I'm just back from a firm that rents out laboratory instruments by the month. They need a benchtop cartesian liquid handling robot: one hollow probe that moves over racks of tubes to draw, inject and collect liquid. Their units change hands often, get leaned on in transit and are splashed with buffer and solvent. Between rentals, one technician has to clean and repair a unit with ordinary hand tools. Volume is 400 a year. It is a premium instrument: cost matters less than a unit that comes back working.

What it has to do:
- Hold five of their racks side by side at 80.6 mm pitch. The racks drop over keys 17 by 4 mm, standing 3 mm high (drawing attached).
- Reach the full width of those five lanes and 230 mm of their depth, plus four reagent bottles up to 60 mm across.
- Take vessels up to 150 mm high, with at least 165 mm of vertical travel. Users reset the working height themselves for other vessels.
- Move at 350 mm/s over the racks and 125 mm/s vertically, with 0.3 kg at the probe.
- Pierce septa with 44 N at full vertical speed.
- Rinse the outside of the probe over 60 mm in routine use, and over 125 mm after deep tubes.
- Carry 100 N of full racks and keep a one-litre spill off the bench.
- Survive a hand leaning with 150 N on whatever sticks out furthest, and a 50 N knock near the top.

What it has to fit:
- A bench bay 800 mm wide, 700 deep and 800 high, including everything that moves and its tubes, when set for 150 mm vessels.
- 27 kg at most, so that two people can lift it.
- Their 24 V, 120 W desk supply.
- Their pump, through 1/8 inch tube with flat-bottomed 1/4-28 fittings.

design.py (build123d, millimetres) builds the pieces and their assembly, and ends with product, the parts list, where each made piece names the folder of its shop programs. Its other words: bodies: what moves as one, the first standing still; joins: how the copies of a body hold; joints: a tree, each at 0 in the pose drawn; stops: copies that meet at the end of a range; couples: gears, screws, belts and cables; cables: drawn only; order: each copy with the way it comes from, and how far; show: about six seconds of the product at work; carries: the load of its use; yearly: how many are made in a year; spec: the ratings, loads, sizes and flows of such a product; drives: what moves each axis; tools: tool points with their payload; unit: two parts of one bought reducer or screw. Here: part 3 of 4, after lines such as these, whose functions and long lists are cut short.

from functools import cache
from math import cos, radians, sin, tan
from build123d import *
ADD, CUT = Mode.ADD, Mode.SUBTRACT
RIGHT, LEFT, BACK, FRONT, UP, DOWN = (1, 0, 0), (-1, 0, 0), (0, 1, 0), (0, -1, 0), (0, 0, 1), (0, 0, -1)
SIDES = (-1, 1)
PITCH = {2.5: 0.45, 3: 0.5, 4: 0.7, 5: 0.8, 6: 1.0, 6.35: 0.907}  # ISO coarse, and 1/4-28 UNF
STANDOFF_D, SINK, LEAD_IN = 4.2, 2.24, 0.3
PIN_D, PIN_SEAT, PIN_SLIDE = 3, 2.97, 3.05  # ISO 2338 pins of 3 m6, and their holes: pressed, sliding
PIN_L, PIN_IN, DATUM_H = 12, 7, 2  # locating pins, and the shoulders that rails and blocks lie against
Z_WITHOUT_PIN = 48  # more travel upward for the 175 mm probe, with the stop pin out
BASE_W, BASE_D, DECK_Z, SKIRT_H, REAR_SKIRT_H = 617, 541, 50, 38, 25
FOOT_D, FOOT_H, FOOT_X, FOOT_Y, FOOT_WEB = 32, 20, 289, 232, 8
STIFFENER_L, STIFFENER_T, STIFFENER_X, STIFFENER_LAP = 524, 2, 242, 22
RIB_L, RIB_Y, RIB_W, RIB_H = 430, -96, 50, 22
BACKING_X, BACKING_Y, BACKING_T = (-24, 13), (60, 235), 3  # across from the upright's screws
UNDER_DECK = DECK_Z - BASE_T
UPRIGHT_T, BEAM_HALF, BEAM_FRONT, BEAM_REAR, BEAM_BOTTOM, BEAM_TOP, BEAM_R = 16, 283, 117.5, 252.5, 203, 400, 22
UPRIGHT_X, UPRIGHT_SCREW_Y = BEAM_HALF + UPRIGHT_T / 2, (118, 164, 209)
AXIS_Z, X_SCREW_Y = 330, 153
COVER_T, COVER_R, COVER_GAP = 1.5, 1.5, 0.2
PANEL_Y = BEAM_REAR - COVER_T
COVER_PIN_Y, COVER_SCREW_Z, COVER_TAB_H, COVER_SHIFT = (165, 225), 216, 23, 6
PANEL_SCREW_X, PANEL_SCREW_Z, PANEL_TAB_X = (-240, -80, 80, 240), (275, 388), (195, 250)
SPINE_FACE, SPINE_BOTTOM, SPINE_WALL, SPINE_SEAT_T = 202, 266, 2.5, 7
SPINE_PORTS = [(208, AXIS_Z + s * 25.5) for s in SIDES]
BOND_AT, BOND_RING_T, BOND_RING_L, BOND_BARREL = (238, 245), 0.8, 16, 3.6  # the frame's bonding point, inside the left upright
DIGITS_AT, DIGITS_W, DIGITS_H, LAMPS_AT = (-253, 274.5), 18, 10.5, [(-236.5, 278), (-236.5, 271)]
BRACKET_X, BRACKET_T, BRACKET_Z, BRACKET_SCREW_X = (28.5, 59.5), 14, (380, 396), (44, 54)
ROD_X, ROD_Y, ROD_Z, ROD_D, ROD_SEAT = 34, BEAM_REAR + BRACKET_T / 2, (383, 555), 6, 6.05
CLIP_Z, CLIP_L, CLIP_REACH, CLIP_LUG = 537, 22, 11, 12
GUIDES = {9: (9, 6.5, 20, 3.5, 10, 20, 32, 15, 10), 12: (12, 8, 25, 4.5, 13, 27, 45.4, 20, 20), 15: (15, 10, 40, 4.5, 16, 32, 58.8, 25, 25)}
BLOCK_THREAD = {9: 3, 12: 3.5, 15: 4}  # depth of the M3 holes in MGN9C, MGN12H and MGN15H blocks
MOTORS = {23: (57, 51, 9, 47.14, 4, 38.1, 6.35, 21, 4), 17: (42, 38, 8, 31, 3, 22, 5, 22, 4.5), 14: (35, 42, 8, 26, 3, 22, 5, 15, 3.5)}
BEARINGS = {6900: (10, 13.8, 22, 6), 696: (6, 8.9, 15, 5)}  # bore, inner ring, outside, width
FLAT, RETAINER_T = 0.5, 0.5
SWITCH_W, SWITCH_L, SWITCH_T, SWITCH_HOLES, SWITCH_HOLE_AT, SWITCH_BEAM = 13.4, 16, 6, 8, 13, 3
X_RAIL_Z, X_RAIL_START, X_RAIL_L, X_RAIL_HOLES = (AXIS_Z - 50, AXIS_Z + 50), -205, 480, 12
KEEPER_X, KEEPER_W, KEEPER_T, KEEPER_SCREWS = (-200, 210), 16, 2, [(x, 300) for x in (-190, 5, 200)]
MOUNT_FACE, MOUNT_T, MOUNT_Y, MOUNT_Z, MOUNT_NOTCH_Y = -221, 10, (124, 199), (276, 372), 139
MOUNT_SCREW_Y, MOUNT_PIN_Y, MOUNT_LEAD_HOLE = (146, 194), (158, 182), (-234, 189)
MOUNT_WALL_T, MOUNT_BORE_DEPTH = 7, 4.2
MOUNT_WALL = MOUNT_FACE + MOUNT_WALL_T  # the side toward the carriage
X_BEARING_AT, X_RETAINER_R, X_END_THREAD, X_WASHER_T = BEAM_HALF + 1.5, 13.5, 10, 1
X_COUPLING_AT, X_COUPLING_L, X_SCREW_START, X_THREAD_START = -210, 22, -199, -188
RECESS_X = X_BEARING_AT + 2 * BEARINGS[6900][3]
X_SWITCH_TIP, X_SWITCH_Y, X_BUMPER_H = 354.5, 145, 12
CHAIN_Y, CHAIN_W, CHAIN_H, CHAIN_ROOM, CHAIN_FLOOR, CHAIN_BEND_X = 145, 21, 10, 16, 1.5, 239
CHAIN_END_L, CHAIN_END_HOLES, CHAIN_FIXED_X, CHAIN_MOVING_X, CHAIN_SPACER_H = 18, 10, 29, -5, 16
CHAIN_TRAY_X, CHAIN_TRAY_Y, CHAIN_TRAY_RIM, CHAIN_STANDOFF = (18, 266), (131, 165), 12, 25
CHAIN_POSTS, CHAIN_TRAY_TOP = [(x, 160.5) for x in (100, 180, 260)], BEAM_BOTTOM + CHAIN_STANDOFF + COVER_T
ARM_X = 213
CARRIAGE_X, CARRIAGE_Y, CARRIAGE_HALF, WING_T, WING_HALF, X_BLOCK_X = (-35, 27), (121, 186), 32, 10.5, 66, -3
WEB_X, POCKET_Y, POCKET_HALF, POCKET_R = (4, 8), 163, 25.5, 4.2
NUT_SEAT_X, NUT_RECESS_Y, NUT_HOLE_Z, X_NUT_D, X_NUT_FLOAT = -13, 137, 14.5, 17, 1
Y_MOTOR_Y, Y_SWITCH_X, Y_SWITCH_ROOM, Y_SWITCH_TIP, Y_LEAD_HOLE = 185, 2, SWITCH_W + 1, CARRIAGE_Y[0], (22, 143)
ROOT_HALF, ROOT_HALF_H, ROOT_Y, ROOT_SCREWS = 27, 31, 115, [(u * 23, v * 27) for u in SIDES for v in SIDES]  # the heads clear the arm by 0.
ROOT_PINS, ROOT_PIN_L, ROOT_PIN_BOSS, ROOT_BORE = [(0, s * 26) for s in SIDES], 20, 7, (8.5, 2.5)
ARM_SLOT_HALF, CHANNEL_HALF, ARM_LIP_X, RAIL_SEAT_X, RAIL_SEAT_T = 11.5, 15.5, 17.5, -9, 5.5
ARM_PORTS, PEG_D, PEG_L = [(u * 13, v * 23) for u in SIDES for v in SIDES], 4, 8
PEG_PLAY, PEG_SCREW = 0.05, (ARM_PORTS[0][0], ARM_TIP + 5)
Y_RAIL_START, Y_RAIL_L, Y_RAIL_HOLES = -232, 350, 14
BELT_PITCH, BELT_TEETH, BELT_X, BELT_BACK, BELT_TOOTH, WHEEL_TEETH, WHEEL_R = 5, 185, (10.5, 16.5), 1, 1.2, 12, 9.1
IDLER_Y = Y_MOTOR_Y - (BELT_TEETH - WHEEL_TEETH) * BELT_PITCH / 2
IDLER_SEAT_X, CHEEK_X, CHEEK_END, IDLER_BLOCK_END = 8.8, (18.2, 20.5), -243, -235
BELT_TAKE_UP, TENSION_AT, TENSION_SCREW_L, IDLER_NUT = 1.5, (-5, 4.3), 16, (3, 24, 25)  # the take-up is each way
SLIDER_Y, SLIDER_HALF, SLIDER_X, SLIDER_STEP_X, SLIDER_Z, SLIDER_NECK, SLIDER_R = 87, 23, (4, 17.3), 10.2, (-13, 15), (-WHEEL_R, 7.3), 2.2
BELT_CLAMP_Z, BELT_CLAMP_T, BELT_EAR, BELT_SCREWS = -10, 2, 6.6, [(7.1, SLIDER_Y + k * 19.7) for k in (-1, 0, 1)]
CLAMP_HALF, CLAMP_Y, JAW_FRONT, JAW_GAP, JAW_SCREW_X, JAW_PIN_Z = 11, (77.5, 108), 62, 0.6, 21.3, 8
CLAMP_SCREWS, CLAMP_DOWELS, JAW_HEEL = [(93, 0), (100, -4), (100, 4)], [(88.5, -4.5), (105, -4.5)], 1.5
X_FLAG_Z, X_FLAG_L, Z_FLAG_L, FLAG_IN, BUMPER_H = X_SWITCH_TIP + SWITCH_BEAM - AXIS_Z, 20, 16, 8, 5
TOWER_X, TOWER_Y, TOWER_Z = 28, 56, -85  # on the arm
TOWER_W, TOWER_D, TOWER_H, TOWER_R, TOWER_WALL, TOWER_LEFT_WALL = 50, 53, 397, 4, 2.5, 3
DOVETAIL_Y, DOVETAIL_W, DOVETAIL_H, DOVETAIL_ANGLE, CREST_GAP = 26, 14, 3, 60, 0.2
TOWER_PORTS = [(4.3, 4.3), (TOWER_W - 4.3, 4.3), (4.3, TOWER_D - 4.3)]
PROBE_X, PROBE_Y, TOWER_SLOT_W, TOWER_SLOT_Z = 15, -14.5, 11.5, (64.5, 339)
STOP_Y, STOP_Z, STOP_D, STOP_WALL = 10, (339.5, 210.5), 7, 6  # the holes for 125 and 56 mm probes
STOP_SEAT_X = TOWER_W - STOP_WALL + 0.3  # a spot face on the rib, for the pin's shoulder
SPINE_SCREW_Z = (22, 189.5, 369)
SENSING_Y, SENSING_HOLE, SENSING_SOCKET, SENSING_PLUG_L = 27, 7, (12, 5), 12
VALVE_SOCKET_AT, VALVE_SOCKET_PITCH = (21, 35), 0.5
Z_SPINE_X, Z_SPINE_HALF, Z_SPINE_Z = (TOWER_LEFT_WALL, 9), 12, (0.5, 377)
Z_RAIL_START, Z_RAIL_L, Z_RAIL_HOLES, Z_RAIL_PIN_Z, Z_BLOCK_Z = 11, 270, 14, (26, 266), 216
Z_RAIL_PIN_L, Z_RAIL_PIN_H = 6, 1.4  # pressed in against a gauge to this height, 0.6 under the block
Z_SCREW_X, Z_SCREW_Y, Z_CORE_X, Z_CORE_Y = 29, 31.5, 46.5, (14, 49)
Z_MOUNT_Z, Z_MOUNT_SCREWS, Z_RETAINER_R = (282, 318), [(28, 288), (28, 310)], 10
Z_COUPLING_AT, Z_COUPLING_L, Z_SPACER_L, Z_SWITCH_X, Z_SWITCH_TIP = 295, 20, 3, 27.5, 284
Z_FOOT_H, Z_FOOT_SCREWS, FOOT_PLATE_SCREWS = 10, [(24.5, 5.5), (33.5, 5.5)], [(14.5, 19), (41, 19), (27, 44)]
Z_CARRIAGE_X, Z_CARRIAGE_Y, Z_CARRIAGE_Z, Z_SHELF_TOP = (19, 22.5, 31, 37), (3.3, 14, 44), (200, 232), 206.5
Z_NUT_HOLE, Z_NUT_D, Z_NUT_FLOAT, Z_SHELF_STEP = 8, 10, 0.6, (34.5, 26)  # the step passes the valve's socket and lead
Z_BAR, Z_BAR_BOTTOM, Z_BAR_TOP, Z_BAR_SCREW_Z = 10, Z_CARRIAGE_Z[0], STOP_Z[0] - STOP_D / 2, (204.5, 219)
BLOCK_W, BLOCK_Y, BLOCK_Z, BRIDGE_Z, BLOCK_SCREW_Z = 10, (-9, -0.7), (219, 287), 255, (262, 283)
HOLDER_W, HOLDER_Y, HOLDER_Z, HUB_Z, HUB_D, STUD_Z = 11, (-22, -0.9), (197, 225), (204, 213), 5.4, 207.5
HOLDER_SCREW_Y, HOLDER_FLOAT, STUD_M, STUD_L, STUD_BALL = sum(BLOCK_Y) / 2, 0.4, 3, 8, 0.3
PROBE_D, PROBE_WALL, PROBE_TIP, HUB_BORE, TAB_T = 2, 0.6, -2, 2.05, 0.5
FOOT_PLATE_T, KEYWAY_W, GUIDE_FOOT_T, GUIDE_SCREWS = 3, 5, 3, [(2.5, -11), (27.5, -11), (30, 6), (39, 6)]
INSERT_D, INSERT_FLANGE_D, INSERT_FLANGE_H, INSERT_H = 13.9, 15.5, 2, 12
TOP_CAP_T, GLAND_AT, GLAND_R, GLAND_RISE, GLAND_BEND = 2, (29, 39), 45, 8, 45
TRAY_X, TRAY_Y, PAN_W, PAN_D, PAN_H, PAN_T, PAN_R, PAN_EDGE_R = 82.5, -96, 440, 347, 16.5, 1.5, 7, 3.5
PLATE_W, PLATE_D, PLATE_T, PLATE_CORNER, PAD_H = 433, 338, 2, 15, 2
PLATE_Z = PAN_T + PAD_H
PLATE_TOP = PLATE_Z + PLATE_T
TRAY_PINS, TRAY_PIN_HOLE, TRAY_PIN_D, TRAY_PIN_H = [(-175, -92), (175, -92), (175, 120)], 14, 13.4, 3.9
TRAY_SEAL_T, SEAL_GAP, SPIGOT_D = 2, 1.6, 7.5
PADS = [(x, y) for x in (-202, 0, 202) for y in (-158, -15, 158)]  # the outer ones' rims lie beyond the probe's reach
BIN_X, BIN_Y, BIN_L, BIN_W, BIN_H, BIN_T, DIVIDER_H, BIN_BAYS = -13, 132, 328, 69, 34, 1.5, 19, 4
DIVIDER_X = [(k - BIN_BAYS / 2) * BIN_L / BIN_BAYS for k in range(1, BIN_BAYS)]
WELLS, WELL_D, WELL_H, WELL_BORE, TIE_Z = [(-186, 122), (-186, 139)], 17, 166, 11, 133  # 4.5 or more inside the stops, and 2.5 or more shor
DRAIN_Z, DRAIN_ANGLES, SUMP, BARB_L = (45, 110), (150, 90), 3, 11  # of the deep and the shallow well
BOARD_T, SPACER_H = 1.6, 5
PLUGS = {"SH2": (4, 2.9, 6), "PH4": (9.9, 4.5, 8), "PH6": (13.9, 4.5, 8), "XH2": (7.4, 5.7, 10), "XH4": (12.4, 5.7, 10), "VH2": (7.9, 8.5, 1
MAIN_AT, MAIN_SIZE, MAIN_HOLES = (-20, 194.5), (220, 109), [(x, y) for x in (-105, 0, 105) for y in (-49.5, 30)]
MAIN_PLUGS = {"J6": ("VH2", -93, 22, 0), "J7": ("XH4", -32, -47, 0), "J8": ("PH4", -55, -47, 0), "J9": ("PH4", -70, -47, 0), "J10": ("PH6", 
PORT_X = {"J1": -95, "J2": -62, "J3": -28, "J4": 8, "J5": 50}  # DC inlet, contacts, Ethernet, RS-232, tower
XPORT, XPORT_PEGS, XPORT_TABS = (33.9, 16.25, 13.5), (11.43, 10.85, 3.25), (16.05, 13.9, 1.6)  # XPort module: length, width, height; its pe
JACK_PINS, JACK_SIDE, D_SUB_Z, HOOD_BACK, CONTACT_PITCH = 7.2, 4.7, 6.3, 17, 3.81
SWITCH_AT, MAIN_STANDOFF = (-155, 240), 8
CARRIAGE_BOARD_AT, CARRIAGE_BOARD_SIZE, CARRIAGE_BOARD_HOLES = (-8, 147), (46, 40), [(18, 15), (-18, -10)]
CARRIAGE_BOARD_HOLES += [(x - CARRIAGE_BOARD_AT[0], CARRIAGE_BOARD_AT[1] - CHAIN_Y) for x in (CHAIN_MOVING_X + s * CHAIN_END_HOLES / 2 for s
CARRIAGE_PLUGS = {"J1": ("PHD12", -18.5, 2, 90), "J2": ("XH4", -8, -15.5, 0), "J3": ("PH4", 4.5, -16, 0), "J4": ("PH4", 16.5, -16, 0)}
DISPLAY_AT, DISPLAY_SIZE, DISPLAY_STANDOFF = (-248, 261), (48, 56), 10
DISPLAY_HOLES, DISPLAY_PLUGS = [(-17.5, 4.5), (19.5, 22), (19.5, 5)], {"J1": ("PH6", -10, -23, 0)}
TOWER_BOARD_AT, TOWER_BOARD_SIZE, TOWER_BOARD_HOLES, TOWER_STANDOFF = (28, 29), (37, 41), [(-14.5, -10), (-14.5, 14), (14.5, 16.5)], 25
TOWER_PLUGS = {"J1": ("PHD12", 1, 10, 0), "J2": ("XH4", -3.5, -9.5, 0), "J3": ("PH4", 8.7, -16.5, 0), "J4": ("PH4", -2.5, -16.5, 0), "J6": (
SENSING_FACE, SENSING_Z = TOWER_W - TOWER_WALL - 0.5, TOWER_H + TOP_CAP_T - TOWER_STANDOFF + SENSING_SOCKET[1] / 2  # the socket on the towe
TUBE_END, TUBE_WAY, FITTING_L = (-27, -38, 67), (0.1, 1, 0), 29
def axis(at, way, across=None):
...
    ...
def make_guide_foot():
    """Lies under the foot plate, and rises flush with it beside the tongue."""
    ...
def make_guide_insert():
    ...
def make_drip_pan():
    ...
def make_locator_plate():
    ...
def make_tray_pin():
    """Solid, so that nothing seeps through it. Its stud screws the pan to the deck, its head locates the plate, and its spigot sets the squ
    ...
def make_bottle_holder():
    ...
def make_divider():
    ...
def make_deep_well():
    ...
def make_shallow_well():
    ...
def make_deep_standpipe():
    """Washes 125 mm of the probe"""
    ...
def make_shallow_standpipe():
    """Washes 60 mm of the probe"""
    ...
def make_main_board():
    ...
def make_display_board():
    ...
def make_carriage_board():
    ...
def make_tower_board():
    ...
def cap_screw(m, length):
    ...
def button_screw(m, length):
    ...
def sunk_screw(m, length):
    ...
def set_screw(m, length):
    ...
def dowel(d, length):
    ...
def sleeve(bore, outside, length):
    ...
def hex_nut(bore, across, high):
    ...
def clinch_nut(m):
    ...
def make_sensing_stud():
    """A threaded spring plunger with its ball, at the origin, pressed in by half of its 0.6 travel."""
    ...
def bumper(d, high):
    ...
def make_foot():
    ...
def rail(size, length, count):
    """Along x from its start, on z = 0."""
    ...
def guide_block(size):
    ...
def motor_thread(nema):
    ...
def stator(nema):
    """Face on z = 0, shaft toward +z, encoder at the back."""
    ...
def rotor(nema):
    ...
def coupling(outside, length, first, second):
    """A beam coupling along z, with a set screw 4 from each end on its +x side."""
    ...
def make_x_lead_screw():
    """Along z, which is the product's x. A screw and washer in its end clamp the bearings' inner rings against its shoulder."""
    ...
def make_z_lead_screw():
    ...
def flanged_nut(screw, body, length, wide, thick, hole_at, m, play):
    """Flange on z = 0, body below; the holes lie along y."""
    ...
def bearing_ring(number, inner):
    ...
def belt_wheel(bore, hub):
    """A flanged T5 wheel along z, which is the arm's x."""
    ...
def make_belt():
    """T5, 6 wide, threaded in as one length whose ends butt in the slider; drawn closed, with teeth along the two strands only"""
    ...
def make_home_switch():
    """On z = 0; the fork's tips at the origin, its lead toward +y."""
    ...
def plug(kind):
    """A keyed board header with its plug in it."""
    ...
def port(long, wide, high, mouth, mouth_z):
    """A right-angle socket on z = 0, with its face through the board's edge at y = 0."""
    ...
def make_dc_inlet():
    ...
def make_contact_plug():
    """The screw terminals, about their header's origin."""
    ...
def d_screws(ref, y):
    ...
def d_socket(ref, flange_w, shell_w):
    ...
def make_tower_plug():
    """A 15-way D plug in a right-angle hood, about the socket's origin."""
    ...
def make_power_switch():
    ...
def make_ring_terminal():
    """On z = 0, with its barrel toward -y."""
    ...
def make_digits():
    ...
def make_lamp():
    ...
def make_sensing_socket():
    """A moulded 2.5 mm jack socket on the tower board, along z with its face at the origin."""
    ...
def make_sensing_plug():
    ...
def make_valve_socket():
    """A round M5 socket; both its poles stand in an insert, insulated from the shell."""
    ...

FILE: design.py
@cache
def make_chain_end():
    """The cable chain's end bracket, on z = 0. The chain leaves toward +x; the cable is tied to the tongue at the other end."""
    with BuildPart() as end:
        block(span(0, CHAIN_END_L), span(0, CHAIN_W), (0, CHAIN_H))
        block(span(0, CHAIN_END_L), span(0, CHAIN_ROOM), (CHAIN_FLOOR, CHAIN_H), CUT)
        for x, wide in (((-4, 0), 8), ((-6, -4), 12)):
            block([v - CHAIN_END_L / 2 for v in x], span(0, wide), (0, CHAIN_FLOOR))
        holes([(x, 0, 0) for x in span(0, CHAIN_END_HOLES)], UP, 3.2, CHAIN_FLOOR)
    return end.part


def gland_point(angle):
    """On the curve of the strain relief, from the top of the cap."""
    return -GLAND_R * (1 - cos(radians(angle))), 0, GLAND_RISE + GLAND_R * sin(radians(angle))


def make_strain_relief():
    """An M12 gland with a spiral bend guard, leaning with its cable; the spiral is drawn as rings"""
    with BuildPart() as gland:
        turned(rectangle((3.5, 6), (-8, 0)))
        hexagon(15, (0, 3.5))
        rods([(0, 0, 3.5)], UP, 14, GLAND_RISE - 3.5)
        holes([(0, 0, 0)], UP, 7, GLAND_RISE)
        with BuildSketch(Plane.XY.offset(GLAND_RISE)):
            Circle(4.4)
            Circle(3.6, mode=CUT)
        revolve(axis=Axis((-GLAND_R, 0, GLAND_RISE), FRONT), revolution_arc=GLAND_BEND)
        for k in range(6):
            turn = 3 + 7.2 * k
            with BuildSketch(Plane(axis(gland_point(turn), (-sin(radians(turn)), 0, cos(radians(turn))), BACK))):
                Circle(7.5 - 0.25 * k)
                Circle(4, mode=CUT)
            extrude(amount=3.2)
    return gland.part


def make_cable_clip():
    """A sleeve round the cable, along z, and a lug that is set on the rod with a screw."""
    with BuildPart() as clip:
        turned(rectangle((5, 6.2), span(0, CLIP_L)))
        block((5.5, CLIP_REACH + CLIP_LUG / 2), span(0, CLIP_LUG), span(0, CLIP_LUG))
        holes([(CLIP_REACH, 0, -CLIP_LUG / 2)], UP, ROD_SEAT, CLIP_LUG)
        holes([(CLIP_REACH, CLIP_LUG / 2, 0)], FRONT, 3, CLIP_LUG / 2)
    return clip.part


def tube_fitting(head):
    """A 1/4-28 nut for 1/8 inch tube; its tip on z = 0."""
    with BuildPart() as nut:
        turned([(0.8, 0), (2.7, 0), (3.175, 0.5), (3.175, 17), (head / 2, 17), (head / 2, FITTING_L), (1.6, FITTING_L), (1.6, 2), (0.8, 2)])
    return nut.part


@cache
def make_drain_barb():
    with BuildPart() as barb:
        turned([(1.3, -3), (2.5, -3), (2.5, 0), (3.5, 0), (3.5, 3), (2, 3), (2, 7), (2.7, 7), (1.9, BARB_L), (1.3, BARB_L)])
    return barb.part


def make_cable_tie():
    reach = WELLS[1][1] - WELLS[0][1]
    with BuildPart() as tie:
        with BuildSketch():
            SlotCenterToCenter(reach, WELL_D + 2, rotation=90)
            with Locations((WELL_D / 2 + 2, reach / 2)):
                Rectangle(3.5, 4.5)
            SlotCenterToCenter(reach, WELL_D, rotation=90, mode=CUT)
        extrude(amount=3)
    return tie.part


# Where things go
ARM = Pos(ARM_X, 0, AXIS_Z)
TOWER = ARM * Pos(TOWER_X, TOWER_Y, TOWER_Z)
TRAY = Pos(TRAY_X, TRAY_Y, DECK_Z)
BIN = TRAY * Pos(BIN_X, BIN_Y, PLATE_TOP)
X_SHAFT = axis((0, X_SCREW_Y, AXIS_Z), RIGHT, FRONT)
Y_SHAFT = ARM * axis((0, Y_MOTOR_Y, 0), RIGHT, BACK)
IDLER = ARM * axis((0, IDLER_Y, 0), RIGHT, BACK)
Z_SHAFT = TOWER * axis((Z_SCREW_X, Z_SCREW_Y, 0), UP, BACK)
MAIN = Pos(*MAIN_AT, MAIN_TOP - BOARD_T)
DISPLAY = axis((DISPLAY_AT[0], BEAM_FRONT + DISPLAY_STANDOFF + BOARD_T, DISPLAY_AT[1]), FRONT)
CARRIAGE_BOARD = ARM * axis((*CARRIAGE_BOARD_AT, -CARRIAGE_HALF - SPACER_H), DOWN)
TOWER_TOP = TOWER_H + TOP_CAP_T
TOWER_BOARD = TOWER * Pos(*TOWER_BOARD_AT, TOWER_TOP - TOWER_STANDOFF - BOARD_T)
GLAND = TOWER * Pos(*GLAND_AT, TOWER_TOP)
SENSING = TOWER * axis((SENSING_FACE, SENSING_Y, SENSING_Z), RIGHT)
BOND = axis((-BEAM_HALF, *BOND_AT), RIGHT, DOWN)
CLIP = Pos(ROD_X - CLIP_REACH, ROD_Y, CLIP_Z)
CHAIN_ENDS = [Pos(CHAIN_FIXED_X, CHAIN_Y, CHAIN_TRAY_TOP), ARM * axis((CHAIN_MOVING_X, CHAIN_Y, -CARRIAGE_HALF - SPACER_H - BOARD_T - CHAIN_SPACER_H), DOWN)]
PORTS = {ref: MAIN * Pos(x, MAIN_SIZE[1] / 2, BOARD_T) for ref, x in PORT_X.items()}
WELL_PLACES = [TRAY * Pos(x, y, PLATE_TOP) * Rot(0, 0, angle) for (x, y), angle in zip(WELLS, DRAIN_ANGLES)]
BOARD_FACES = {"main": (MAIN * Pos(0, 0, BOARD_T), MAIN_PLUGS, UP), "display": (DISPLAY, DISPLAY_PLUGS, DOWN),
               "carriage": (CARRIAGE_BOARD * Pos(0, 0, BOARD_T), CARRIAGE_PLUGS, UP), "tower": (TOWER_BOARD * Pos(0, 0, BOARD_T), TOWER_PLUGS, UP)}
ALL_PLUGS = {(name, ref): (kind, face * axis((x, y, 0), way) * Rot(0, 0, turn)) for name, (face, plugs, way) in BOARD_FACES.items() for ref, (kind, x, y, turn) in plugs.items()}
HOME = Location()


def heads(frame, points, way):
    """Places of screws whose heads face way."""
    return [frame * axis(p, way) for p in points]


PLACES = {
    "Stiffener": [Rot(0, 0, 180), HOME],
    "Backing plate": [Pos(s * UPRIGHT_X, 0, UNDER_DECK - BACKING_T / 2) * Rot(0, 90 - s * 90, 0) for s in SIDES],
    "Foot": [Pos(u * FOOT_X, v * FOOT_Y) for u in SIDES for v in SIDES],
    "Foot nut": [Pos(u * FOOT_X, v * FOOT_Y, FOOT_H + STIFFENER_T) for u in SIDES for v in SIDES],
    "Foot screw": heads(HOME, [(u * FOOT_X, v * FOOT_Y, FOOT_H - FOOT_WEB) for u in SIDES for v in SIDES], DOWN),
    "Deck nut": heads(HOME, [(x, y, UNDER_DECK) for x, y in DECK_PINS], DOWN),
    "Upright screw": heads(HOME, [(s * UPRIGHT_X, y, UNDER_DECK - BACKING_T) for s in SIDES for y in UPRIGHT_SCREW_Y], DOWN),
    "Spine screw": [axis((s * (BEAM_HALF + UPRIGHT_T), y, z), (s, 0, 0)) for s in SIDES for y, z in SPINE_PORTS],
    "Upright pin": [axis((s * (BEAM_HALF + PIN_IN), y, z), (-s, 0, 0)) for s in SIDES for y, z in UPRIGHT_PINS[s]],
    "Cover nut": heads(HOME, [(x, PANEL_Y - COVER_T, COVER_SCREW_Z) for x in PANEL_TABS], FRONT),
    "Panel screw": heads(HOME, [(x, BEAM_REAR, z) for x, z in PANEL_SCREWS] + [(x, BEAM_REAR, COVER_SCREW_Z) for x in PANEL_TABS], BACK),
    "Bracket screw": heads(HOME, [(x, BEAM_REAR + BRACKET_T, z) for x, z in BRACKET_SCREWS], BACK),
    "Rod screw": heads(HOME, [(ROD_X, ROD_Y + ROD_D / 2 + 5, z) for z in (PANEL_SCREW_Z[1], CLIP_Z)], BACK),
    "Chain standoff": [Pos(x, y, BEAM_BOTTOM) for x, y in CHAIN_POSTS],
    "Chain tray screw": [Pos(x, y, CHAIN_TRAY_TOP) for x, y in CHAIN_POSTS],
    "Chain nut": heads(HOME, [(x, y, CHAIN_TRAY_TOP - COVER_T) for x, y in CHAIN_SCREWS], DOWN),
    "Chain end": CHAIN_ENDS,
    "Chain end screw": [Pos(x, y, CHAIN_TRAY_TOP + CHAIN_FLOOR) for x, y in CHAIN_SCREWS],
    "Chain spacer": heads(CARRIAGE_BOARD, [(x, y, BOARD_T) for x, y in CARRIAGE_BOARD_HOLES[2:]], UP),
    "Chain spacer screw": [CHAIN_ENDS[1] * Pos(x, 0, CHAIN_FLOOR) for x in span(0, CHAIN_END_HOLES)],
    "Main standoff": [Pos(x, y, BEAM_BOTTOM) for x, y in MAIN_POSTS],
    "Main board screw": [Pos(x, y, MAIN_TOP) for x, y in MAIN_POSTS],
    "Display standoff": heads(HOME, [(x, BEAM_FRONT, z) for x, z in DISPLAY_POSTS], BACK),
    "Display screw": heads(DISPLAY, [(x, y, 0) for x, y in DISPLAY_HOLES], DOWN),
    "Plug screw": heads(PORTS["J5"], d_screws("J5", HOOD_BACK), BACK),
    "Lamp": heads(HOME, [(x, BEAM_FRONT + DISPLAY_STANDOFF, z) for x, z in LAMPS_AT], FRONT),
    "X rail": heads(HOME, [(X_RAIL_START, SPINE_FACE, z) for z in X_RAIL_Z], FRONT),
    "X block": heads(HOME, [(ARM_X + X_BLOCK_X, SPINE_FACE, z) for z in X_RAIL_Z], FRONT),
    "X rail screw": heads(HOME, [(x, SPINE_FACE - GUIDES[15][1] + GUIDES[15][3], z) for x, z in X_RAIL_SCREWS], FRONT),
    "Keeper screw": heads(HOME, [(x, SPINE_FACE - KEEPER_T, z) for x, z in KEEPER_SCREWS], FRONT),
    "Mount screw": heads(HOME, [(-BEAM_HALF - UPRIGHT_T, y, MOUNT_Z[0] + MOUNT_T / 2) for y in MOUNT_SCREW_Y], LEFT),
    "X motor screw": heads(HOME, [(MOUNT_WALL - MOUNT_BORE_DEPTH, y, z) for y, z in X_MOTOR_SCREWS], RIGHT),
    "X switch screw": heads(HOME, [(MOUNT_WALL + SWITCH_T, y, z) for y, z in X_SWITCH_SCREWS], RIGHT),
    "X bumper": [axis((MOUNT_WALL, 130, AXIS_Z + 11), LEFT), axis((BEAM_HALF, 130, AXIS_Z + 22), RIGHT)],
    "X bearing": [X_SHAFT * Pos(0, 0, X_BEARING_AT + k * BEARINGS[6900][3]) for k in range(2)],
    "X retainer": heads(HOME, [(RECESS_X, X_SCREW_Y, AXIS_Z + s * X_RETAINER_R) for s in SIDES], RIGHT),
    "X retainer screw": heads(HOME, [(RECESS_X + RETAINER_T, X_SCREW_Y, AXIS_Z + s * X_RETAINER_R) for s in SIDES], RIGHT),
    "X set screw": heads(X_SHAFT, [(d / 2 - FLAT + 5, 0, X_COUPLING_AT + z) for d, z in ((MOTORS[23][6], 4), (8, X_COUPLING_L - 4))], RIGHT),
    "X block screw": heads(ARM, [(x, CARRIAGE_Y[1] - WING_T, z) for x, z in X_BLOCK_SCREWS], FRONT),
    "X nut screw": heads(ARM, [(NUT_SEAT_X - 5, X_SCREW_Y, s * NUT_HOLE_Z) for s in SIDES], LEFT),
    "Y motor screw": heads(ARM, [(WEB_X[1], y, z) for y, z in Y_MOTOR_SCREWS], RIGHT),
    "Y switch screw": heads(ARM, [(Y_SWITCH_X + SWITCH_T, y, z) for y, z in Y_SWITCH_SCREWS], RIGHT),
    "Spacer": heads(ARM, [(x, y, -CARRIAGE_HALF) for x, y in CARRIAGE_POSTS], DOWN),
    "Carriage board screw": heads(CARRIAGE_BOARD, [(x, y, BOARD_T) for x, y in CARRIAGE_BOARD_HOLES[:2]], UP),
    "Root pin": heads(ARM, [(x, ROOT_Y - PIN_IN, z) for x, z in ROOT_PINS], BACK),
    "Root screw": heads(ARM, [(x, ROOT_Y, z) for x, z in ROOT_SCREWS], FRONT),
    "Housing screw": heads(ARM, [(x, CARRIAGE_Y[0] - ROOT_BORE[1], z) for x, z in ARM_PORTS], BACK),
    "Y rail screw": heads(ARM, [(RAIL_SEAT_X + GUIDES[12][1] - GUIDES[12][3], y, 0) for y in Y_RAIL_SCREWS], RIGHT),
    "Y bumper": [ARM * axis((5.5, IDLER_BLOCK_END, 0), FRONT), ARM * axis((5, CARRIAGE_Y[0], 10.5), BACK)],
    "Slider screw": heads(ARM, [(SLIDER_X[0] + 3, y, z) for y, z in Y_BLOCK_SCREWS], RIGHT),
    "Belt screw": heads(ARM, [(x, y, BELT_CLAMP_Z - BELT_CLAMP_T) for x, y in BELT_SCREWS], DOWN),
    "Clamp screw": heads(ARM, [(TOWER_X - 3.2, y, z) for y, z in CLAMP_SCREWS], RIGHT),
    "Clamp dowel": heads(ARM, [(SLIDER_X[1] - 4, y, z) for y, z in CLAMP_DOWELS], RIGHT),
    "Jaw pin": heads(ARM, [(JAW_SCREW_X, CLAMP_Y[0] + 7, s * JAW_PIN_Z) for s in SIDES], FRONT),
    "Z rail screw": heads(TOWER, [(Z_SPINE_X[1] + GUIDES[9][1] - GUIDES[9][3], DOVETAIL_Y, z) for z in Z_RAIL_SCREWS], RIGHT),
    "Z rail pin": heads(TOWER, [(Z_SPINE_X[1] + Z_RAIL_PIN_H - Z_RAIL_PIN_L, y, z) for y, z in Z_RAIL_PINS], RIGHT),
    "Z frame screw": heads(TOWER, [(Z_SPINE_X[0], y, z) for y, z in Z_MOUNT_SCREWS + Z_FOOT_SCREWS], LEFT),
    "Tower screw": heads(TOWER, [(-DOVETAIL_H, DOVETAIL_Y, z) for z in SPINE_SCREW_Z], LEFT),
    "Z motor screw": heads(TOWER, [(x, y, Z_MOUNT_Z[1] - 8) for x, y in Z_MOTOR_SCREWS], DOWN),
    "Z bearing": [Z_SHAFT * Pos(0, 0, z) for z in (Z_MOUNT_Z[0], Z_MOUNT_Z[0] + BEARINGS[696][3], Z_FOOT_H - BEARINGS[696][3])],
    "Z retainer": heads(TOWER, [(Z_SCREW_X, Z_SCREW_Y + s * Z_RETAINER_R, Z_MOUNT_Z[0]) for s in SIDES], DOWN),
    "Z retainer screw": heads(TOWER, [(Z_SCREW_X, Z_SCREW_Y + s * Z_RETAINER_R, Z_MOUNT_Z[0] - RETAINER_T) for s in SIDES], DOWN),
    "Z set screw": heads(Z_SHAFT, [(d / 2 - FLAT + 5, 0, Z_COUPLING_AT + z) for d, z in ((BEARINGS[696][0], 4), (MOTORS[14][6], Z_COUPLING_L - 4))], RIGHT),
    "Z switch screw": heads(TOWER, [(x, Z_CORE_Y[0] - SWITCH_T, z) for x, z in Z_SWITCH_SCREWS], FRONT),
    "Z block screw": heads(TOWER, [(Z_CARRIAGE_X[1], y, z) for y, z in Z_BLOCK_SCREWS], RIGHT),
    "Z bar screw": heads(TOWER, [(Z_CARRIAGE_X[2] - 3.2, Z_CARRIAGE_Y[0] + Z_BAR / 2, z) for z in Z_BAR_SCREW_Z], RIGHT),
    "Z nut screw": heads(TOWER, [(Z_SCREW_X, Z_SCREW_Y + s * Z_NUT_HOLE, Z_SHELF_TOP + 4) for s in SIDES], UP),
    "Mounting block screw": heads(TOWER, [(PROBE_X, BLOCK_Y[0] + 3.3, z) for z in BLOCK_SCREW_Z], FRONT),
    "Cap screw": heads(TOWER, [(x, y, TOWER_TOP) for x, y in TOWER_PORTS], UP),
    "Tower standoff": heads(TOWER, [(x, y, TOWER_TOP) for x, y in TOWER_POSTS], DOWN),
    "Tower board screw": heads(TOWER_BOARD, [(x, y, 0) for x, y in TOWER_BOARD_HOLES], DOWN),
    "Foot plate screw": heads(TOWER, [(x, y, -FOOT_PLATE_T) for x, y in FOOT_PLATE_SCREWS], DOWN),
    "Guide screw": heads(TOWER, [(x, y, -FOOT_PLATE_T - GUIDE_FOOT_T) for x, y in GUIDE_SCREWS], DOWN),
    "Tray seal": [TRAY * Pos(x, y, PAN_T - (TRAY_SEAL_T - SEAL_GAP) / 2) for x, y in TRAY_PINS],
    "Tray pin": [TRAY * Pos(x, y, PAN_T) for x, y in TRAY_PINS],
    "Pad": [TRAY * Pos(x, y, PLATE_Z) for x, y in PADS],
    "Divider": [BIN * Pos(x, 0) for x in DIVIDER_X],
    "Well screw": heads(TRAY, [(x, y, PLATE_Z) for x, y in WELLS], DOWN),
    "Drain barb": [place * axis((WELL_D / 2, 0, z), RIGHT) for place, z in zip(WELL_PLACES, DRAIN_Z)],
    **{f"Plug {kind}": [place for k, place in ALL_PLUGS.values() if k == kind] for kind in PLUGS},
}

PLACES |= {f"{name} {ring}": PLACES[name] for name in ("X bearing", "Z bearing") for ring in ("inner", "outer")}


def placed(name, piece):
    return [place * piece for place in PLACES[name]]


if __name__ == "__main__":
    assembly = Compound(children=[
        HOME * make_base(),  # Base-1
        *placed("Stiffener", make_stiffener()),  # Stiffener
        *placed("Backing plate", make_backing_plate()),  # Backing plate
        Pos(0, RIB_Y, UNDER_DECK) * make_deck_rib(),  # Deck rib-1
        *placed("Foot", make_foot()),  # Foot
        *placed("Foot nut", clinch_nut(5)),  # Foot nut
        *placed("Foot screw", button_screw(5, 12)),  # Foot screw
        *placed("Deck nut", clinch_nut(4)),  # Deck nut
        Pos(-BEAM_HALF, 0) * make_left_upright(),  # Left upright-1
        Pos(BEAM_HALF, 0) * make_right_upright(),  # Right upright-1
        *placed("Upright screw", cap_screw(6, 16)),  # Upright screw
        *placed("Upright pin", dowel(PIN_D, PIN_L)),  # Upright pin
        BOND * make_ring_terminal(),  # Ring terminal-1
        BOND * Pos(0, 0, BOND_RING_T) * button_screw(4, 8),  # Bonding screw-1
        HOME * make_spine(),  # Spine-1
        *placed("Spine screw", sunk_screw(5, 30)),  # Spine screw
        HOME * make_top_cover(),  # Top cover-1
        HOME * make_lower_cover(),  # Lower cover-1
        HOME * make_rear_panel(),  # Rear panel-1
        HOME * make_display_overlay(),  # Display overlay-1
        *placed("Cover nut", clinch_nut(4)),  # Cover nut
        *placed("Panel screw", button_screw(4, 8)),  # Panel screw
        HOME * make_rod_bracket(),  # Rod bracket-1
        *placed("Bracket screw", cap_screw(4, 22)),  # Bracket screw
        Pos(ROD_X, ROD_Y, ROD_Z[0]) * make_support_rod(),  # Support rod-1
        CLIP * make_cable_clip(),  # Cable clip-1
        *placed("Rod screw", set_screw(3, 5)),  # Rod screw
        *placed("Chain standoff", sleeve(3, STANDOFF_D, CHAIN_STANDOFF)),  # Chain standoff
        HOME * make_chain_tray(),  # Chain tray-1
        *placed("Chain tray screw", button_screw(3, 6)),  # Chain tray screw
        *placed("Chain nut", clinch_nut(3)),  # Chain nut
        *placed("Chain end", make_chain_end()),  # Chain end
        *placed("Chain end screw", button_screw(3, 6)),  # Chain end screw
        *placed("Chain spacer", sleeve(3.2, 6, CHAIN_SPACER_H)),  # Chain spacer
        *placed("Chain spacer screw", button_screw(3, 30)),  # Chain spacer screw
        *placed("Main standoff", sleeve(3, STANDOFF_D, MAIN_STANDOFF)),  # Main standoff
        MAIN * make_main_board(),  # Main board-1
        *placed("Main board screw", button_screw(3, 6)),  # Main board screw
        PORTS["J1"] * make_dc_inlet(),  # DC inlet-1
        PORTS["J2"] * port(12, 32.3, 7.3, (30.5, 5), 3.7),  # Contact terminals-1
        PORTS["J2"] * make_contact_plug(),  # Contact plug-1
        PORTS["J3"] * port(*XPORT, (11.8, 8.5), 6.5),  # Ethernet socket-1
        PORTS["J4"] * d_socket("J4", 30.8, 16.3),  # Serial socket-1
        PORTS["J5"] * d_socket("J5", 39.1, 24.7),  # Tower socket-1
        PORTS["J5"] * make_tower_plug(),  # Tower plug-1
        *placed("Plug screw", cap_screw(3, 20)),  # Plug screw
        axis((SWITCH_AT[0], BEAM_REAR, SWITCH_AT[1]), BACK) * make_power_switch(),  # Power switch-1
        *placed("Plug SH2", plug("SH2")),  # Plug SH2
        *placed("Plug PH4", plug("PH4")),  # Plug PH4
        *placed("Plug PH6", plug("PH6")),  # Plug PH6
        *placed("Plug XH2", plug("XH2")),  # Plug XH2
        *placed("Plug XH4", plug("XH4")),  # Plug XH4
        *placed("Plug VH2", plug("VH2")),  # Plug VH2
        *placed("Plug PHD12", plug("PHD12")),  # Plug PHD12
        *placed("Display standoff", sleeve(3, STANDOFF_D, DISPLAY_STANDOFF)),  # Display standoff
        DISPLAY * make_display_board(),  # Display board-1
        *placed("Display screw", button_screw(3, 6)),  # Display screw
        axis((DIGITS_AT[0], BEAM_FRONT + DISPLAY_STANDOFF, DIGITS_AT[1]), FRONT) * make_digits(),  # Digits-1
        *placed("Lamp", make_lamp()),  # Lamp
        *placed("X rail", rail(15, X_RAIL_L, X_RAIL_HOLES)),  # X rail
        *placed("X block", guide_block(15)),  # X block
        *placed("X rail screw", cap_screw(3, 12)),  # X rail screw
        HOME * make_rail_keeper(),  # Rail keeper-1
        *placed("Keeper screw", button_screw(3, 6)),  # Keeper screw
        HOME * make_x_motor_mount(),  # X motor mount-1
        *placed("Mount screw", sunk_screw(5, 30)),  # Mount screw
        X_SHAFT * Pos(0, 0, MOUNT_FACE) * stator(23),  # X motor-1
        X_SHAFT * Pos(0, 0, MOUNT_FACE) * rotor(23),  # X rotor-1
        *placed("X motor screw", cap_screw(4, 10)),  # X motor screw
        X_SHAFT * Pos(0, 0, X_COUPLING_AT) * coupling(19, X_COUPLING_L, MOTORS[23][6], 8),  # X coupling-1
        *placed("X set screw", set_screw(3, 5)),  # X set screw
        X_SHAFT * make_x_lead_screw(),  # X lead screw-1
        *placed("X bearing inner", bearing_ring(6900, True)),  # X bearing inner
        *placed("X bearing outer", bearing_ring(6900, False)),  # X bearing outer
        X_SHAFT * Pos(0, 0, RECESS_X) * sleeve(4.3, 12, X_WASHER_T),  # X end washer-1
        X_SHAFT * Pos(0, 0, RECESS_X + X_WASHER_T) * button_screw(4, 8),  # X end screw-1
        *placed("X retainer", sleeve(3.2, 7, RETAINER_T)),  # X retainer
        *placed("X retainer screw", button_screw(3, 6)),  # X retainer screw
        axis((MOUNT_WALL, X_SWITCH_Y, X_SWITCH_TIP), RIGHT) * make_home_switch(),  # X home switch-1
        *placed("X switch screw", button_screw(3, 12)),  # X switch screw
        *placed("X bumper", bumper(10, X_BUMPER_H)),  # X bumper
        ARM * make_x_carriage(),  # X carriage-1
        *placed("X block screw", cap_screw(3, 14)),  # X block screw
        ARM * axis((NUT_SEAT_X, X_SCREW_Y, 0), LEFT) * flanged_nut(12, X_NUT_D, WEB_X[1] - NUT_SEAT_X, 18, 5, NUT_HOLE_Z, 4, X_NUT_FLOAT),  # X nut-1
        *placed("X nut screw", cap_screw(4, 12)),  # X nut screw
        ARM * axis((CARRIAGE_X[0] + FLAG_IN, X_SWITCH_Y, X_FLAG_Z), LEFT) * dowel(PIN_D, X_FLAG_L),  # X flag-1
        Y_SHAFT * Pos(0, 0, WEB_X[0]) * stator(17),  # Y motor-1
        Y_SHAFT * Pos(0, 0, WEB_X[0]) * rotor(17),  # Y rotor-1
        *placed("Y motor screw", cap_screw(3, 8)),  # Y motor screw
        Y_SHAFT * belt_wheel(MOTORS[17][6], 8),  # Y pulley-1
        Y_SHAFT * axis((MOTORS[17][6] / 2 - FLAT + 5, 0, BELT_X[1] + 4.7), RIGHT) * set_screw(3, 5),  # Y set screw-1
        ARM * axis((Y_SWITCH_X, Y_SWITCH_TIP, 0), RIGHT, DOWN) * make_home_switch(),  # Y home switch-1
        *placed("Y switch screw", button_screw(3, 12)),  # Y switch screw
        *placed("Spacer", sleeve(3.2, 6, SPACER_H)),  # Spacer
        CARRIAGE_BOARD * make_carriage_board(),  # Carriage board-1
        *placed("Carriage board screw", button_screw(3, 12)),  # Carriage board screw
        ARM * make_root_flange(),  # Root flange-1
        *placed("Root pin", dowel(PIN_D, ROOT_PIN_L)),  # Root pin
        *placed("Root screw", cap_screw(4, 16)),  # Root screw
        ARM * make_y_housing(),  # Y housing-1
        *placed("Housing screw", button_screw(4, 16)),  # Housing screw
        ARM * axis((RAIL_SEAT_X, Y_RAIL_START, 0), RIGHT) * rail(12, Y_RAIL_L, Y_RAIL_HOLES),  # Y rail-1
        ARM * axis((RAIL_SEAT_X, SLIDER_Y, 0), RIGHT) * guide_block(12),  # Y block-1
        *placed("Y rail screw", cap_screw(3, 8)),  # Y rail screw
        ARM * make_idler_block(),  # Idler block-1
        ARM * make_idler_nut(),  # Idler nut-1
        ARM * axis((TENSION_AT[0], Y_RAIL_START - TENSION_SCREW_L, TENSION_AT[1]), FRONT) * set_screw(3, TENSION_SCREW_L),  # Tension screw-1
        IDLER * belt_wheel(5.06, 0),  # Idler-1
        IDLER * Pos(0, 0, IDLER_SEAT_X) * sleeve(3.05, 5, 9),  # Idler hub-1
        IDLER * Pos(0, 0, IDLER_SEAT_X + 9) * button_screw(3, 35),  # Idler axle-1
        ARM * make_belt(),  # Belt-1
        *placed("Y bumper", bumper(6, BUMPER_H)),  # Y bumper
        ARM * make_y_end_cap(),  # Y end cap-1
        ARM * axis((*PEG_SCREW, ARM_PORTS[0][1] - (PEG_D - PEG_PLAY) / 2 - 5), DOWN) * set_screw(3, 5),  # End cap screw-1
        ARM * make_y_slider(),  # Y slider-1
        *placed("Slider screw", cap_screw(3, 6)),  # Slider screw
        ARM * make_belt_clamp(),  # Belt clamp-1
        *placed("Belt screw", button_screw(2.5, 8)),  # Belt screw
        ARM * make_tower_clamp(),  # Tower clamp-1
        *placed("Clamp screw", cap_screw(3, 12)),  # Clamp screw
        *placed("Clamp dowel", dowel(PIN_D, 8)),  # Clamp dowel
        *placed("Jaw pin", dowel(PIN_D, 20)),  # Jaw pin
        ARM * make_clamp_jaw(),  # Clamp jaw-1
        ARM * axis((JAW_SCREW_X, JAW_FRONT, 0), FRONT) * cap_screw(4, 22),  # Jaw screw-1
        TOWER * make_tower_housing(),  # Tower housing-1
        TOWER * make_z_spine(),  # Z spine-1
        *placed("Tower screw", sunk_screw(4, 10)),  # Tower screw
        TOWER * axis((Z_SPINE_X[1], DOVETAIL_Y, Z_RAIL_START), RIGHT, UP) * rail(9, Z_RAIL_L, Z_RAIL_HOLES),  # Z rail-1
        TOWER * axis((Z_SPINE_X[1], DOVETAIL_Y, Z_BLOCK_Z), RIGHT, UP) * guide_block(9),  # Z block-1
        *placed("Z rail pin", dowel(PIN_D, Z_RAIL_PIN_L)),  # Z rail pin
        *placed("Z rail screw", cap_screw(3, 8)),  # Z rail screw
        TOWER * make_z_motor_mount(),  # Z motor mount-1
        TOWER * make_z_foot_block(),  # Z foot block-1
        *placed("Z frame screw", sunk_screw(3, 12)),  # Z frame screw
        Z_SHAFT * Pos(0, 0, Z_MOUNT_Z[1]) * Rot(180, 0, 0) * stator(14),  # Z motor-1
        Z_SHAFT * Pos(0, 0, Z_MOUNT_Z[1]) * Rot(180, 0, 0) * rotor(14),  # Z rotor-1
        *placed("Z motor screw", cap_screw(3, 12)),  # Z motor screw
        Z_SHAFT * Pos(0, 0, Z_COUPLING_AT) * coupling(16, Z_COUPLING_L, BEARINGS[696][0], MOTORS[14][6]),  # Z coupling-1
        *placed("Z set screw", set_screw(3, 5)),  # Z set screw
        Z_SHAFT * make_z_lead_screw(),  # Z lead screw-1
        *placed("Z bearing inner", bearing_ring(696, True)),  # Z bearing inner
        *placed("Z bearing outer", bearing_ring(696, False)),  # Z bearing outer
        Z_SHAFT * Pos(0, 0, Z_COUPLING_AT - Z_SPACER_L) * sleeve(6.05, 8.5, Z_SPACER_L),  # Z spacer-1
        *placed("Z retainer", sleeve(3.2, 7, RETAINER_T)),  # Z retainer
        *placed("Z retainer screw", button_screw(3, 6)),  # Z retainer screw
        TOWER * axis((Z_SWITCH_X, Z_CORE_Y[0], Z_SWITCH_TIP), FRONT) * make_home_switch(),  # Z home switch-1
        *placed("Z switch screw", button_screw(3, 10)),  # Z switch screw
        TOWER * axis((Z_SCREW_X, Z_CORE_Y[0] + 4, Z_FOOT_H), DOWN) * bumper(6, BUMPER_H),  # Z bumper-1
        TOWER * Pos(Z_CARRIAGE_X[0] - Z_BAR / 2, Z_CARRIAGE_Y[0] + Z_BAR / 2, TOWER_H) * bumper(10, TOWER_H - Z_BAR_TOP - Z_WITHOUT_PIN),  # Z top bumper-1
        TOWER * make_z_carriage(),  # Z carriage-1
        *placed("Z block screw", sunk_screw(3, 6)),  # Z block screw
        TOWER * Pos(Z_SCREW_X, Z_SCREW_Y, Z_SHELF_TOP) * flanged_nut(8, Z_NUT_D, 8, 11, 4, Z_NUT_HOLE, 3, Z_NUT_FLOAT),  # Z nut-1
        *placed("Z nut screw", cap_screw(3, 10)),  # Z nut screw
        TOWER * Pos(Z_SWITCH_X, Z_CORE_Y[0] - SWITCH_T / 2, Z_CARRIAGE_Z[1] - FLAG_IN) * dowel(PIN_D, Z_FLAG_L),  # Z flag-1
        TOWER * make_z_bar(),  # Z bar-1
        *placed("Z bar screw", cap_screw(3, 16)),  # Z bar screw
        TOWER * make_mounting_block(),  # Mounting block-1
        *placed("Mounting block screw", cap_screw(3, 16)),  # Mounting block screw
        TOWER * make_probe_holder(),  # Probe holder-1
        TOWER * axis((PROBE_X, HOLDER_SCREW_Y, HOLDER_Z[0]), DOWN) * cap_screw(4, 30),  # Holder screw-1
        TOWER * Pos(PROBE_X, PROBE_Y, PROBE_TIP) * make_probe(),  # Probe-1
        TOWER * Pos(PROBE_X, PROBE_Y, HUB_Z[0]) * make_probe_hub(),  # Probe hub-1
        TOWER * Pos(PROBE_X, PROBE_Y, HUB_Z[1]) * tube_fitting(6.8),  # Probe fitting-1
        TOWER * axis((PROBE_X, PROBE_Y - HUB_D / 2, STUD_Z), FRONT) * make_sensing_stud(),  # Sensing stud-1
        TOWER * Pos(PROBE_X, HOLDER_Y[0], STUD_Z) * make_sensing_tab(),  # Sensing tab-1
        TOWER * axis((PROBE_X, HOLDER_Y[0] - TAB_T, STUD_Z), FRONT) * hex_nut(STUD_M, 5.5, 1.5),  # Sensing nut-1
        TOWER * axis((STOP_SEAT_X, STOP_Y, STOP_Z[0]), LEFT) * make_stop_pin(),  # Stop pin-1
        SENSING * make_sensing_socket(),  # Sensing socket-1
        SENSING * make_sensing_plug(),  # Sensing plug-1
        TOWER * axis((TOWER_W, *VALVE_SOCKET_AT), RIGHT, UP) * make_valve_socket(),  # Valve socket-1
        TOWER * make_top_cap(),  # Top cap-1
        *placed("Cap screw", button_screw(3, 8)),  # Cap screw
        *placed("Tower standoff", sleeve(3, STANDOFF_D, TOWER_STANDOFF)),  # Tower standoff
        TOWER_BOARD * make_tower_board(),  # Tower board-1
        *placed("Tower board screw", button_screw(3, 6)),  # Tower board screw
        GLAND * make_strain_relief(),  # Strain relief-1
        GLAND * Pos(0, 0, -TOP_CAP_T - 4) * hex_nut(12, 15, 4),  # Gland nut-1
        TOWER * make_foot_plate(),  # Foot plate-1
        *placed("Foot plate screw", sunk_screw(3, 8)),  # Foot plate screw
        TOWER * Pos(PROBE_X, PROBE_Y, -FOOT_PLATE_T - INSERT_FLANGE_H) * make_guide_insert(),  # Guide insert-1
        TOWER * make_guide_foot(),  # Guide foot-1
        *placed("Guide screw", sunk_screw(3, 6)),  # Guide screw
        TRAY * make_drip_pan(),  # Drip pan-1
        *placed("Tray seal", sleeve(8, 13, TRAY_SEAL_T)),  # Tray seal
        *placed("Tray pin", make_tray_pin()),  # Tray pin
        TRAY * Pos(0, 0, PLATE_Z) * make_locator_plate(),  # Locator plate-1
        *placed("Pad", bumper(12, PAD_H)),  # Pad
        BIN * make_bottle_holder(),  # Bottle holder-1
        *placed("Divider", make_divider()),  # Divider
        WELL_PLACES[0] * make_deep_well(),  # Deep well-1
        WELL_PLACES[1] * make_shallow_well(),  # Shallow well-1
        WELL_PLACES[0] * make_deep_standpipe(),  # Deep standpipe-1
        WELL_PLACES[1] * make_shallow_standpipe(),  # Shallow standpipe-1
        *placed("Well screw", button_screw(3, 10)),  # Well screw
        *placed("Drain barb", make_drain_barb()),  # Drain barb
        TRAY * Pos(WELLS[0][0], (WELLS[0][1] + WELLS[1][1]) / 2, PLATE_TOP + TIE_Z) * make_cable_tie(),  # Cable tie-1
        axis(TUBE_END, -Vector(TUBE_WAY), UP) * Pos(0, 0, -FITTING_L) * tube_fitting(8),  # Pump fitting-1
    ])


# The product

def copies(*names):
    """All copies of these pieces; a name that ends in a number is that one copy."""
    return [c for name in names for c in ([name] if name.rpartition("-")[2].isdigit() or name[0] == "@" else [f"{name}-{k + 1}" for k in range(len(PLACES.get(name, [HOME])))])]


def made(name, material, finish):
    return {name: {"folder": name.lower().replace(" ", "_"), "material": material, "finish": finish}}


def bought(name, what, finish, material, grams, threads=()):
    return {name: {"bought": what, "finish": finish, "material": material, "grams": grams, **({"threads": list(threads)} if threads else {})}}


def thread(m, start, end, male=False, pitch=None):
    return {"male": male, "d": m, "pitch": pitch or PITCH[m], "from": list(start), "to": list(end)}


def block_threads(size):
    top, depth = GUIDES[size][4], BLOCK_THREAD[size]
    return [thread(3, (x, y, top), (x, y, top - depth)) for x, y in block_holes(size)]


def motor_threads(nema):
    return [thread(MOTORS[nema][4], (x, y, 0), (x, y, -motor_thread(nema))) for x, y in square(MOTORS[nema][3])]


def coupling_threads(outside, length):
    return [thread(3, (outside / 2, 0, z), (2, 0, z)) for z in (4, length - 4)]


def d_threads(ref):
    return [thread(3, start, end) for start, end in zip(d_screws(ref, 2), d_screws(ref, -4.5))]


def put(names, way=None, travel=30, **more):
    return {"put": copies(*([names] if isinstance(names, str) else names)), **({"from": list(way), "travel": travel} if way else {}), **more}


def group(name, *steps):
    return {"group": name, "steps": list(steps)}


def plug_copy(board_name, ref):
    kind = ALL_PLUGS[board_name, ref][0]
    return f"Plug {kind}-{[key for key, (k, _) in ALL_PLUGS.items() if k == kind].index((board_name, ref)) + 1}"


def plugs_on(board_name):
    return [plug_copy(*key) for key in ALL_PLUGS if key[0] == board_name]


def point(frame, *at):
    return (frame * Pos(*at)).position


def plug_top(board_name, ref):
    kind, place = ALL_PLUGS[board_name, ref]
    return point(place, 0, 0, PLUGS[kind][2])


def over(at, z):
    return Vector(at.X, at.Y, z)


def stop_at(body, at, way):
    return [body, [round(v, 2) for v in Vector(at)], [round(v, 3) for v in Vector(way).normalized()]]


def laid(body, r, *corners):
    """A lead in straight runs, with bends of radius r."""
    corners = [Vector(c) for c in corners]
    ways = [(b - a).normalized() for a, b in zip(corners, corners[1:])]
    stops = [(corners[0], ways[0])]
    for corner, before, after in zip(corners[1:], ways, ways[1:]):
        reach = r * tan(radians(before.get_angle(after)) / 2)
        stops += [(corner - before * reach, before), (corner + after * reach, after)]
    stops.append((corners[-1], ways[-1]))
    return [stop_at(body, at, way) for k, (at, way) in enumerate(stops) if k == 0 or (at - stops[k - 1][0]).length > 0.5]


def hung(*stops):
    """A free curve through (body, point) or (body, point, direction)."""
    at = [Vector(s[1]) for s in stops]
    way = lambda k: (at[k] - at[max(k - 1, 0)]).normalized() + (at[min(k + 1, len(at) - 1)] - at[k]).normalized() if 0 < k < len(at) - 1 else at[min(k + 1, len(at) - 1)] - at[max(k - 1, 0)]
    return [stop_at(s[0], at[k], s[2] if len(s) > 2 else way(k)) for k, s in enumerate(stops)]


def lead(d, finish, through):
    return {"d": d, "finish": finish, "through": through}


def main_lead(d, r, ref, height, *corners):
    top = plug_top("main", ref)
    return lead(d, BLACK, laid("frame", r, *corners, over(top, height), top))


def carriage_lead(ref, height, start):
    top = plug_top("carriage", ref)
    return laid("arm", 7, start, over(start, height), over(top, height), top)


def chain_way():
    """From the chain's fixed end round its bend to the moving end."""
    low, high = (point(end, CHAIN_END_L / 2, 0, CHAIN_H / 2) for end in CHAIN_ENDS)
    r = (high.Z - low.Z) / 2
    return [("frame", low, RIGHT), ("frame", (CHAIN_BEND_X, CHAIN_Y, low.Z), RIGHT), ("frame", (CHAIN_BEND_X + r, CHAIN_Y, low.Z + r), UP),
            ("frame", (CHAIN_BEND_X, CHAIN_Y, high.Z), LEFT), ("arm", high, LEFT)]


def chain_tongue(k):
    return point(CHAIN_ENDS[k], -CHAIN_END_L / 2 - 2, 0, CHAIN_H / 2)

def tower_lead(ref, *corners):
    """From a plug of the tower board, over its front edge and down behind the tower's face."""
    top, crest = plug_top("tower", ref), point(TOWER, *corners[0][:2], TOWER_H - 8)
    return lead(1.5, BLACK, laid("tower", 4.6, top, over(top, crest.Z), crest, *[point(TOWER, *c) for c in corners])[:-1] + [stop_at("tower", point(TOWER, *corners[-1]), Vector(corners[-1]) - Vector(corners[-2]))])


CREAM, BLUE, GREY, DARK, BLACK, WHITE, STEEL = "#e2dfc9 paint", "#7486a0 anodised", "#76808e anodised", "#17181a anodised", "black plastic", "white plastic", "stainless steel"
ALU, EXTRUDED, SHEET_ALU, SHEET_STEEL, STAINLESS, POM = "aluminium 6061-T6", "aluminium 6063-T6", "aluminium 5052-H32", "steel DC01", "stainless steel 316", "acetal (POM)"
STANDARD = {
    "CLINCH M5": ["Foot nut"], "CLINCH M4": ["Deck nut", "Cover nut"], "CLINCH M3": ["Chain nut"],
    "STANDOFF M3x8": ["Main standoff"], "STANDOFF M3x10": ["Display standoff"], "STANDOFF M3x25": ["Tower standoff", "Chain standoff"],
    "ISO4762 M6x16": ["Upright screw"], "ISO4762 M4x10": ["X motor screw"], "ISO4762 M4x12": ["X nut screw"], "ISO4762 M4x16": ["Root screw"], "ISO4762 M4x22": ["Jaw screw", "Bracket screw"], "ISO4762 M4x30": ["Holder screw"],
    "ISO4762 M3x6": ["Slider screw"], "ISO4762 M3x8": ["Y motor screw", "Y rail screw", "Z rail screw"], "ISO4762 M3x10": ["Z nut screw"], "ISO4762 M3x12": ["X rail screw", "Clamp screw", "Z motor screw"],
    "ISO4762 M3x14": ["X block screw"], "ISO4762 M3x20": ["Plug screw"], "ISO4762 M3x16": ["Z bar screw", "Mounting block screw"],
    "ISO7380 M5x12": ["Foot screw"], "ISO7380 M4x8": ["Panel screw", "X end screw", "Bonding screw"], "ISO7380 M4x16": ["Housing screw"], "ISO7380 M2.5x8": ["Belt screw"], "ISO7380 M3x8": ["Cap screw"], "ISO7380 M3x35": ["Idler axle"],
    "ISO7380 M3x6": ["Main board screw", "Display screw", "Tower board screw", "X retainer screw", "Z retainer screw", "Chain tray screw", "Chain end screw", "Keeper screw"],
    "ISO7380 M3x10": ["Z switch screw", "Well screw"], "ISO7380 M3x12": ["X switch screw", "Y switch screw", "Carriage board screw"], "ISO7380 M3x30": ["Chain spacer screw"],
    "ISO10642 M5x30": ["Spine screw", "Mount screw"], "ISO10642 M4x10": ["Tower screw"],
    "ISO10642 M3x6": ["Z block screw", "Guide screw"], "ISO10642 M3x8": ["Foot plate screw"], "ISO10642 M3x12": ["Z frame screw"],
    "ISO4026 M3x5": ["X set screw", "Y set screw", "Z set screw", "End cap screw", "Rod screw"], "ISO4026 M3x16": ["Tension screw"], "ISO4035 M3": ["Sensing nut"], "ISO7089 M3": ["X retainer", "Z retainer"],
    "ISO2338 3x6": ["Z rail pin"], "ISO2338 3x8": ["Clamp dowel"], "ISO2338 3x12": ["Upright pin"], "ISO2338 3x16": ["Z flag"], "ISO2338 3x20": ["Jaw pin", "X flag", "Root pin"],
    "BEARING 6900": ["X bearing inner", "X bearing outer"], "BEARING 696": ["Z bearing inner", "Z bearing outer"],
    "FOOT 10x12": ["X bumper"], "FOOT 10x13": ["Z top bumper"], "FOOT 6x5": ["Y bumper", "Z bumper"], "SWITCH rocker": ["Power switch"],
}
X_MOTOR, Y_MOTOR, Z_MOTOR = (f"NEMA {n} stepper motor with tapped flange and 500-line encoder, 24 V {a} A, {t} N m, {ohms} ohm, {mh} mH{more}" for n, a, t, ohms, mh, more in (
    (23, 2.0, 1.0, 1.6, 4.3, ""), (17, 1.2, 0.42, 2.4, 6, ", shaft for 28 N at 20 mm"), (14, 1.5, 0.23, 1.6, 2.2, "")))
X_SET, Z_SET = "lead screw 12 x 25 with machined ends and acetal flange nut", "lead screw 8 x 8 with machined ends and acetal flange nut"
X_GUIDE, Y_GUIDE, Z_GUIDE = (f"miniature linear guide {n}, rail {length} long with one block" for n, length in (("MGN15H", X_RAIL_L), ("MGN12H", Y_RAIL_L), ("MGN9C", Z_RAIL_L)))
IDLER_UNIT, HOME_SWITCH, FITTING = "T5 idler pulley, 12 teeth, on ball bearings, bore 3", "slotted optical switch PM-U25, 5 V, with lead", "1/4-28 flangeless nut with ferrule, for 1/8 inch tube"

PIECES = {name: {"bought": size} for size, names in STANDARD.items() for name in names}
PIECES["Y rail screw"]["finish"] = "blackened steel"
for name in ("Spine screw", "Mount screw", "X retainer", "X retainer screw", "Panel screw", "Cap screw", "Tower screw", "Mounting block screw", "Holder screw",
             "X end screw", "Bracket screw", "Sensing nut", "Foot plate screw", "Guide screw", "Well screw", "Keeper screw"):  # what is handled or splashed
    PIECES[name]["finish"] = STEEL
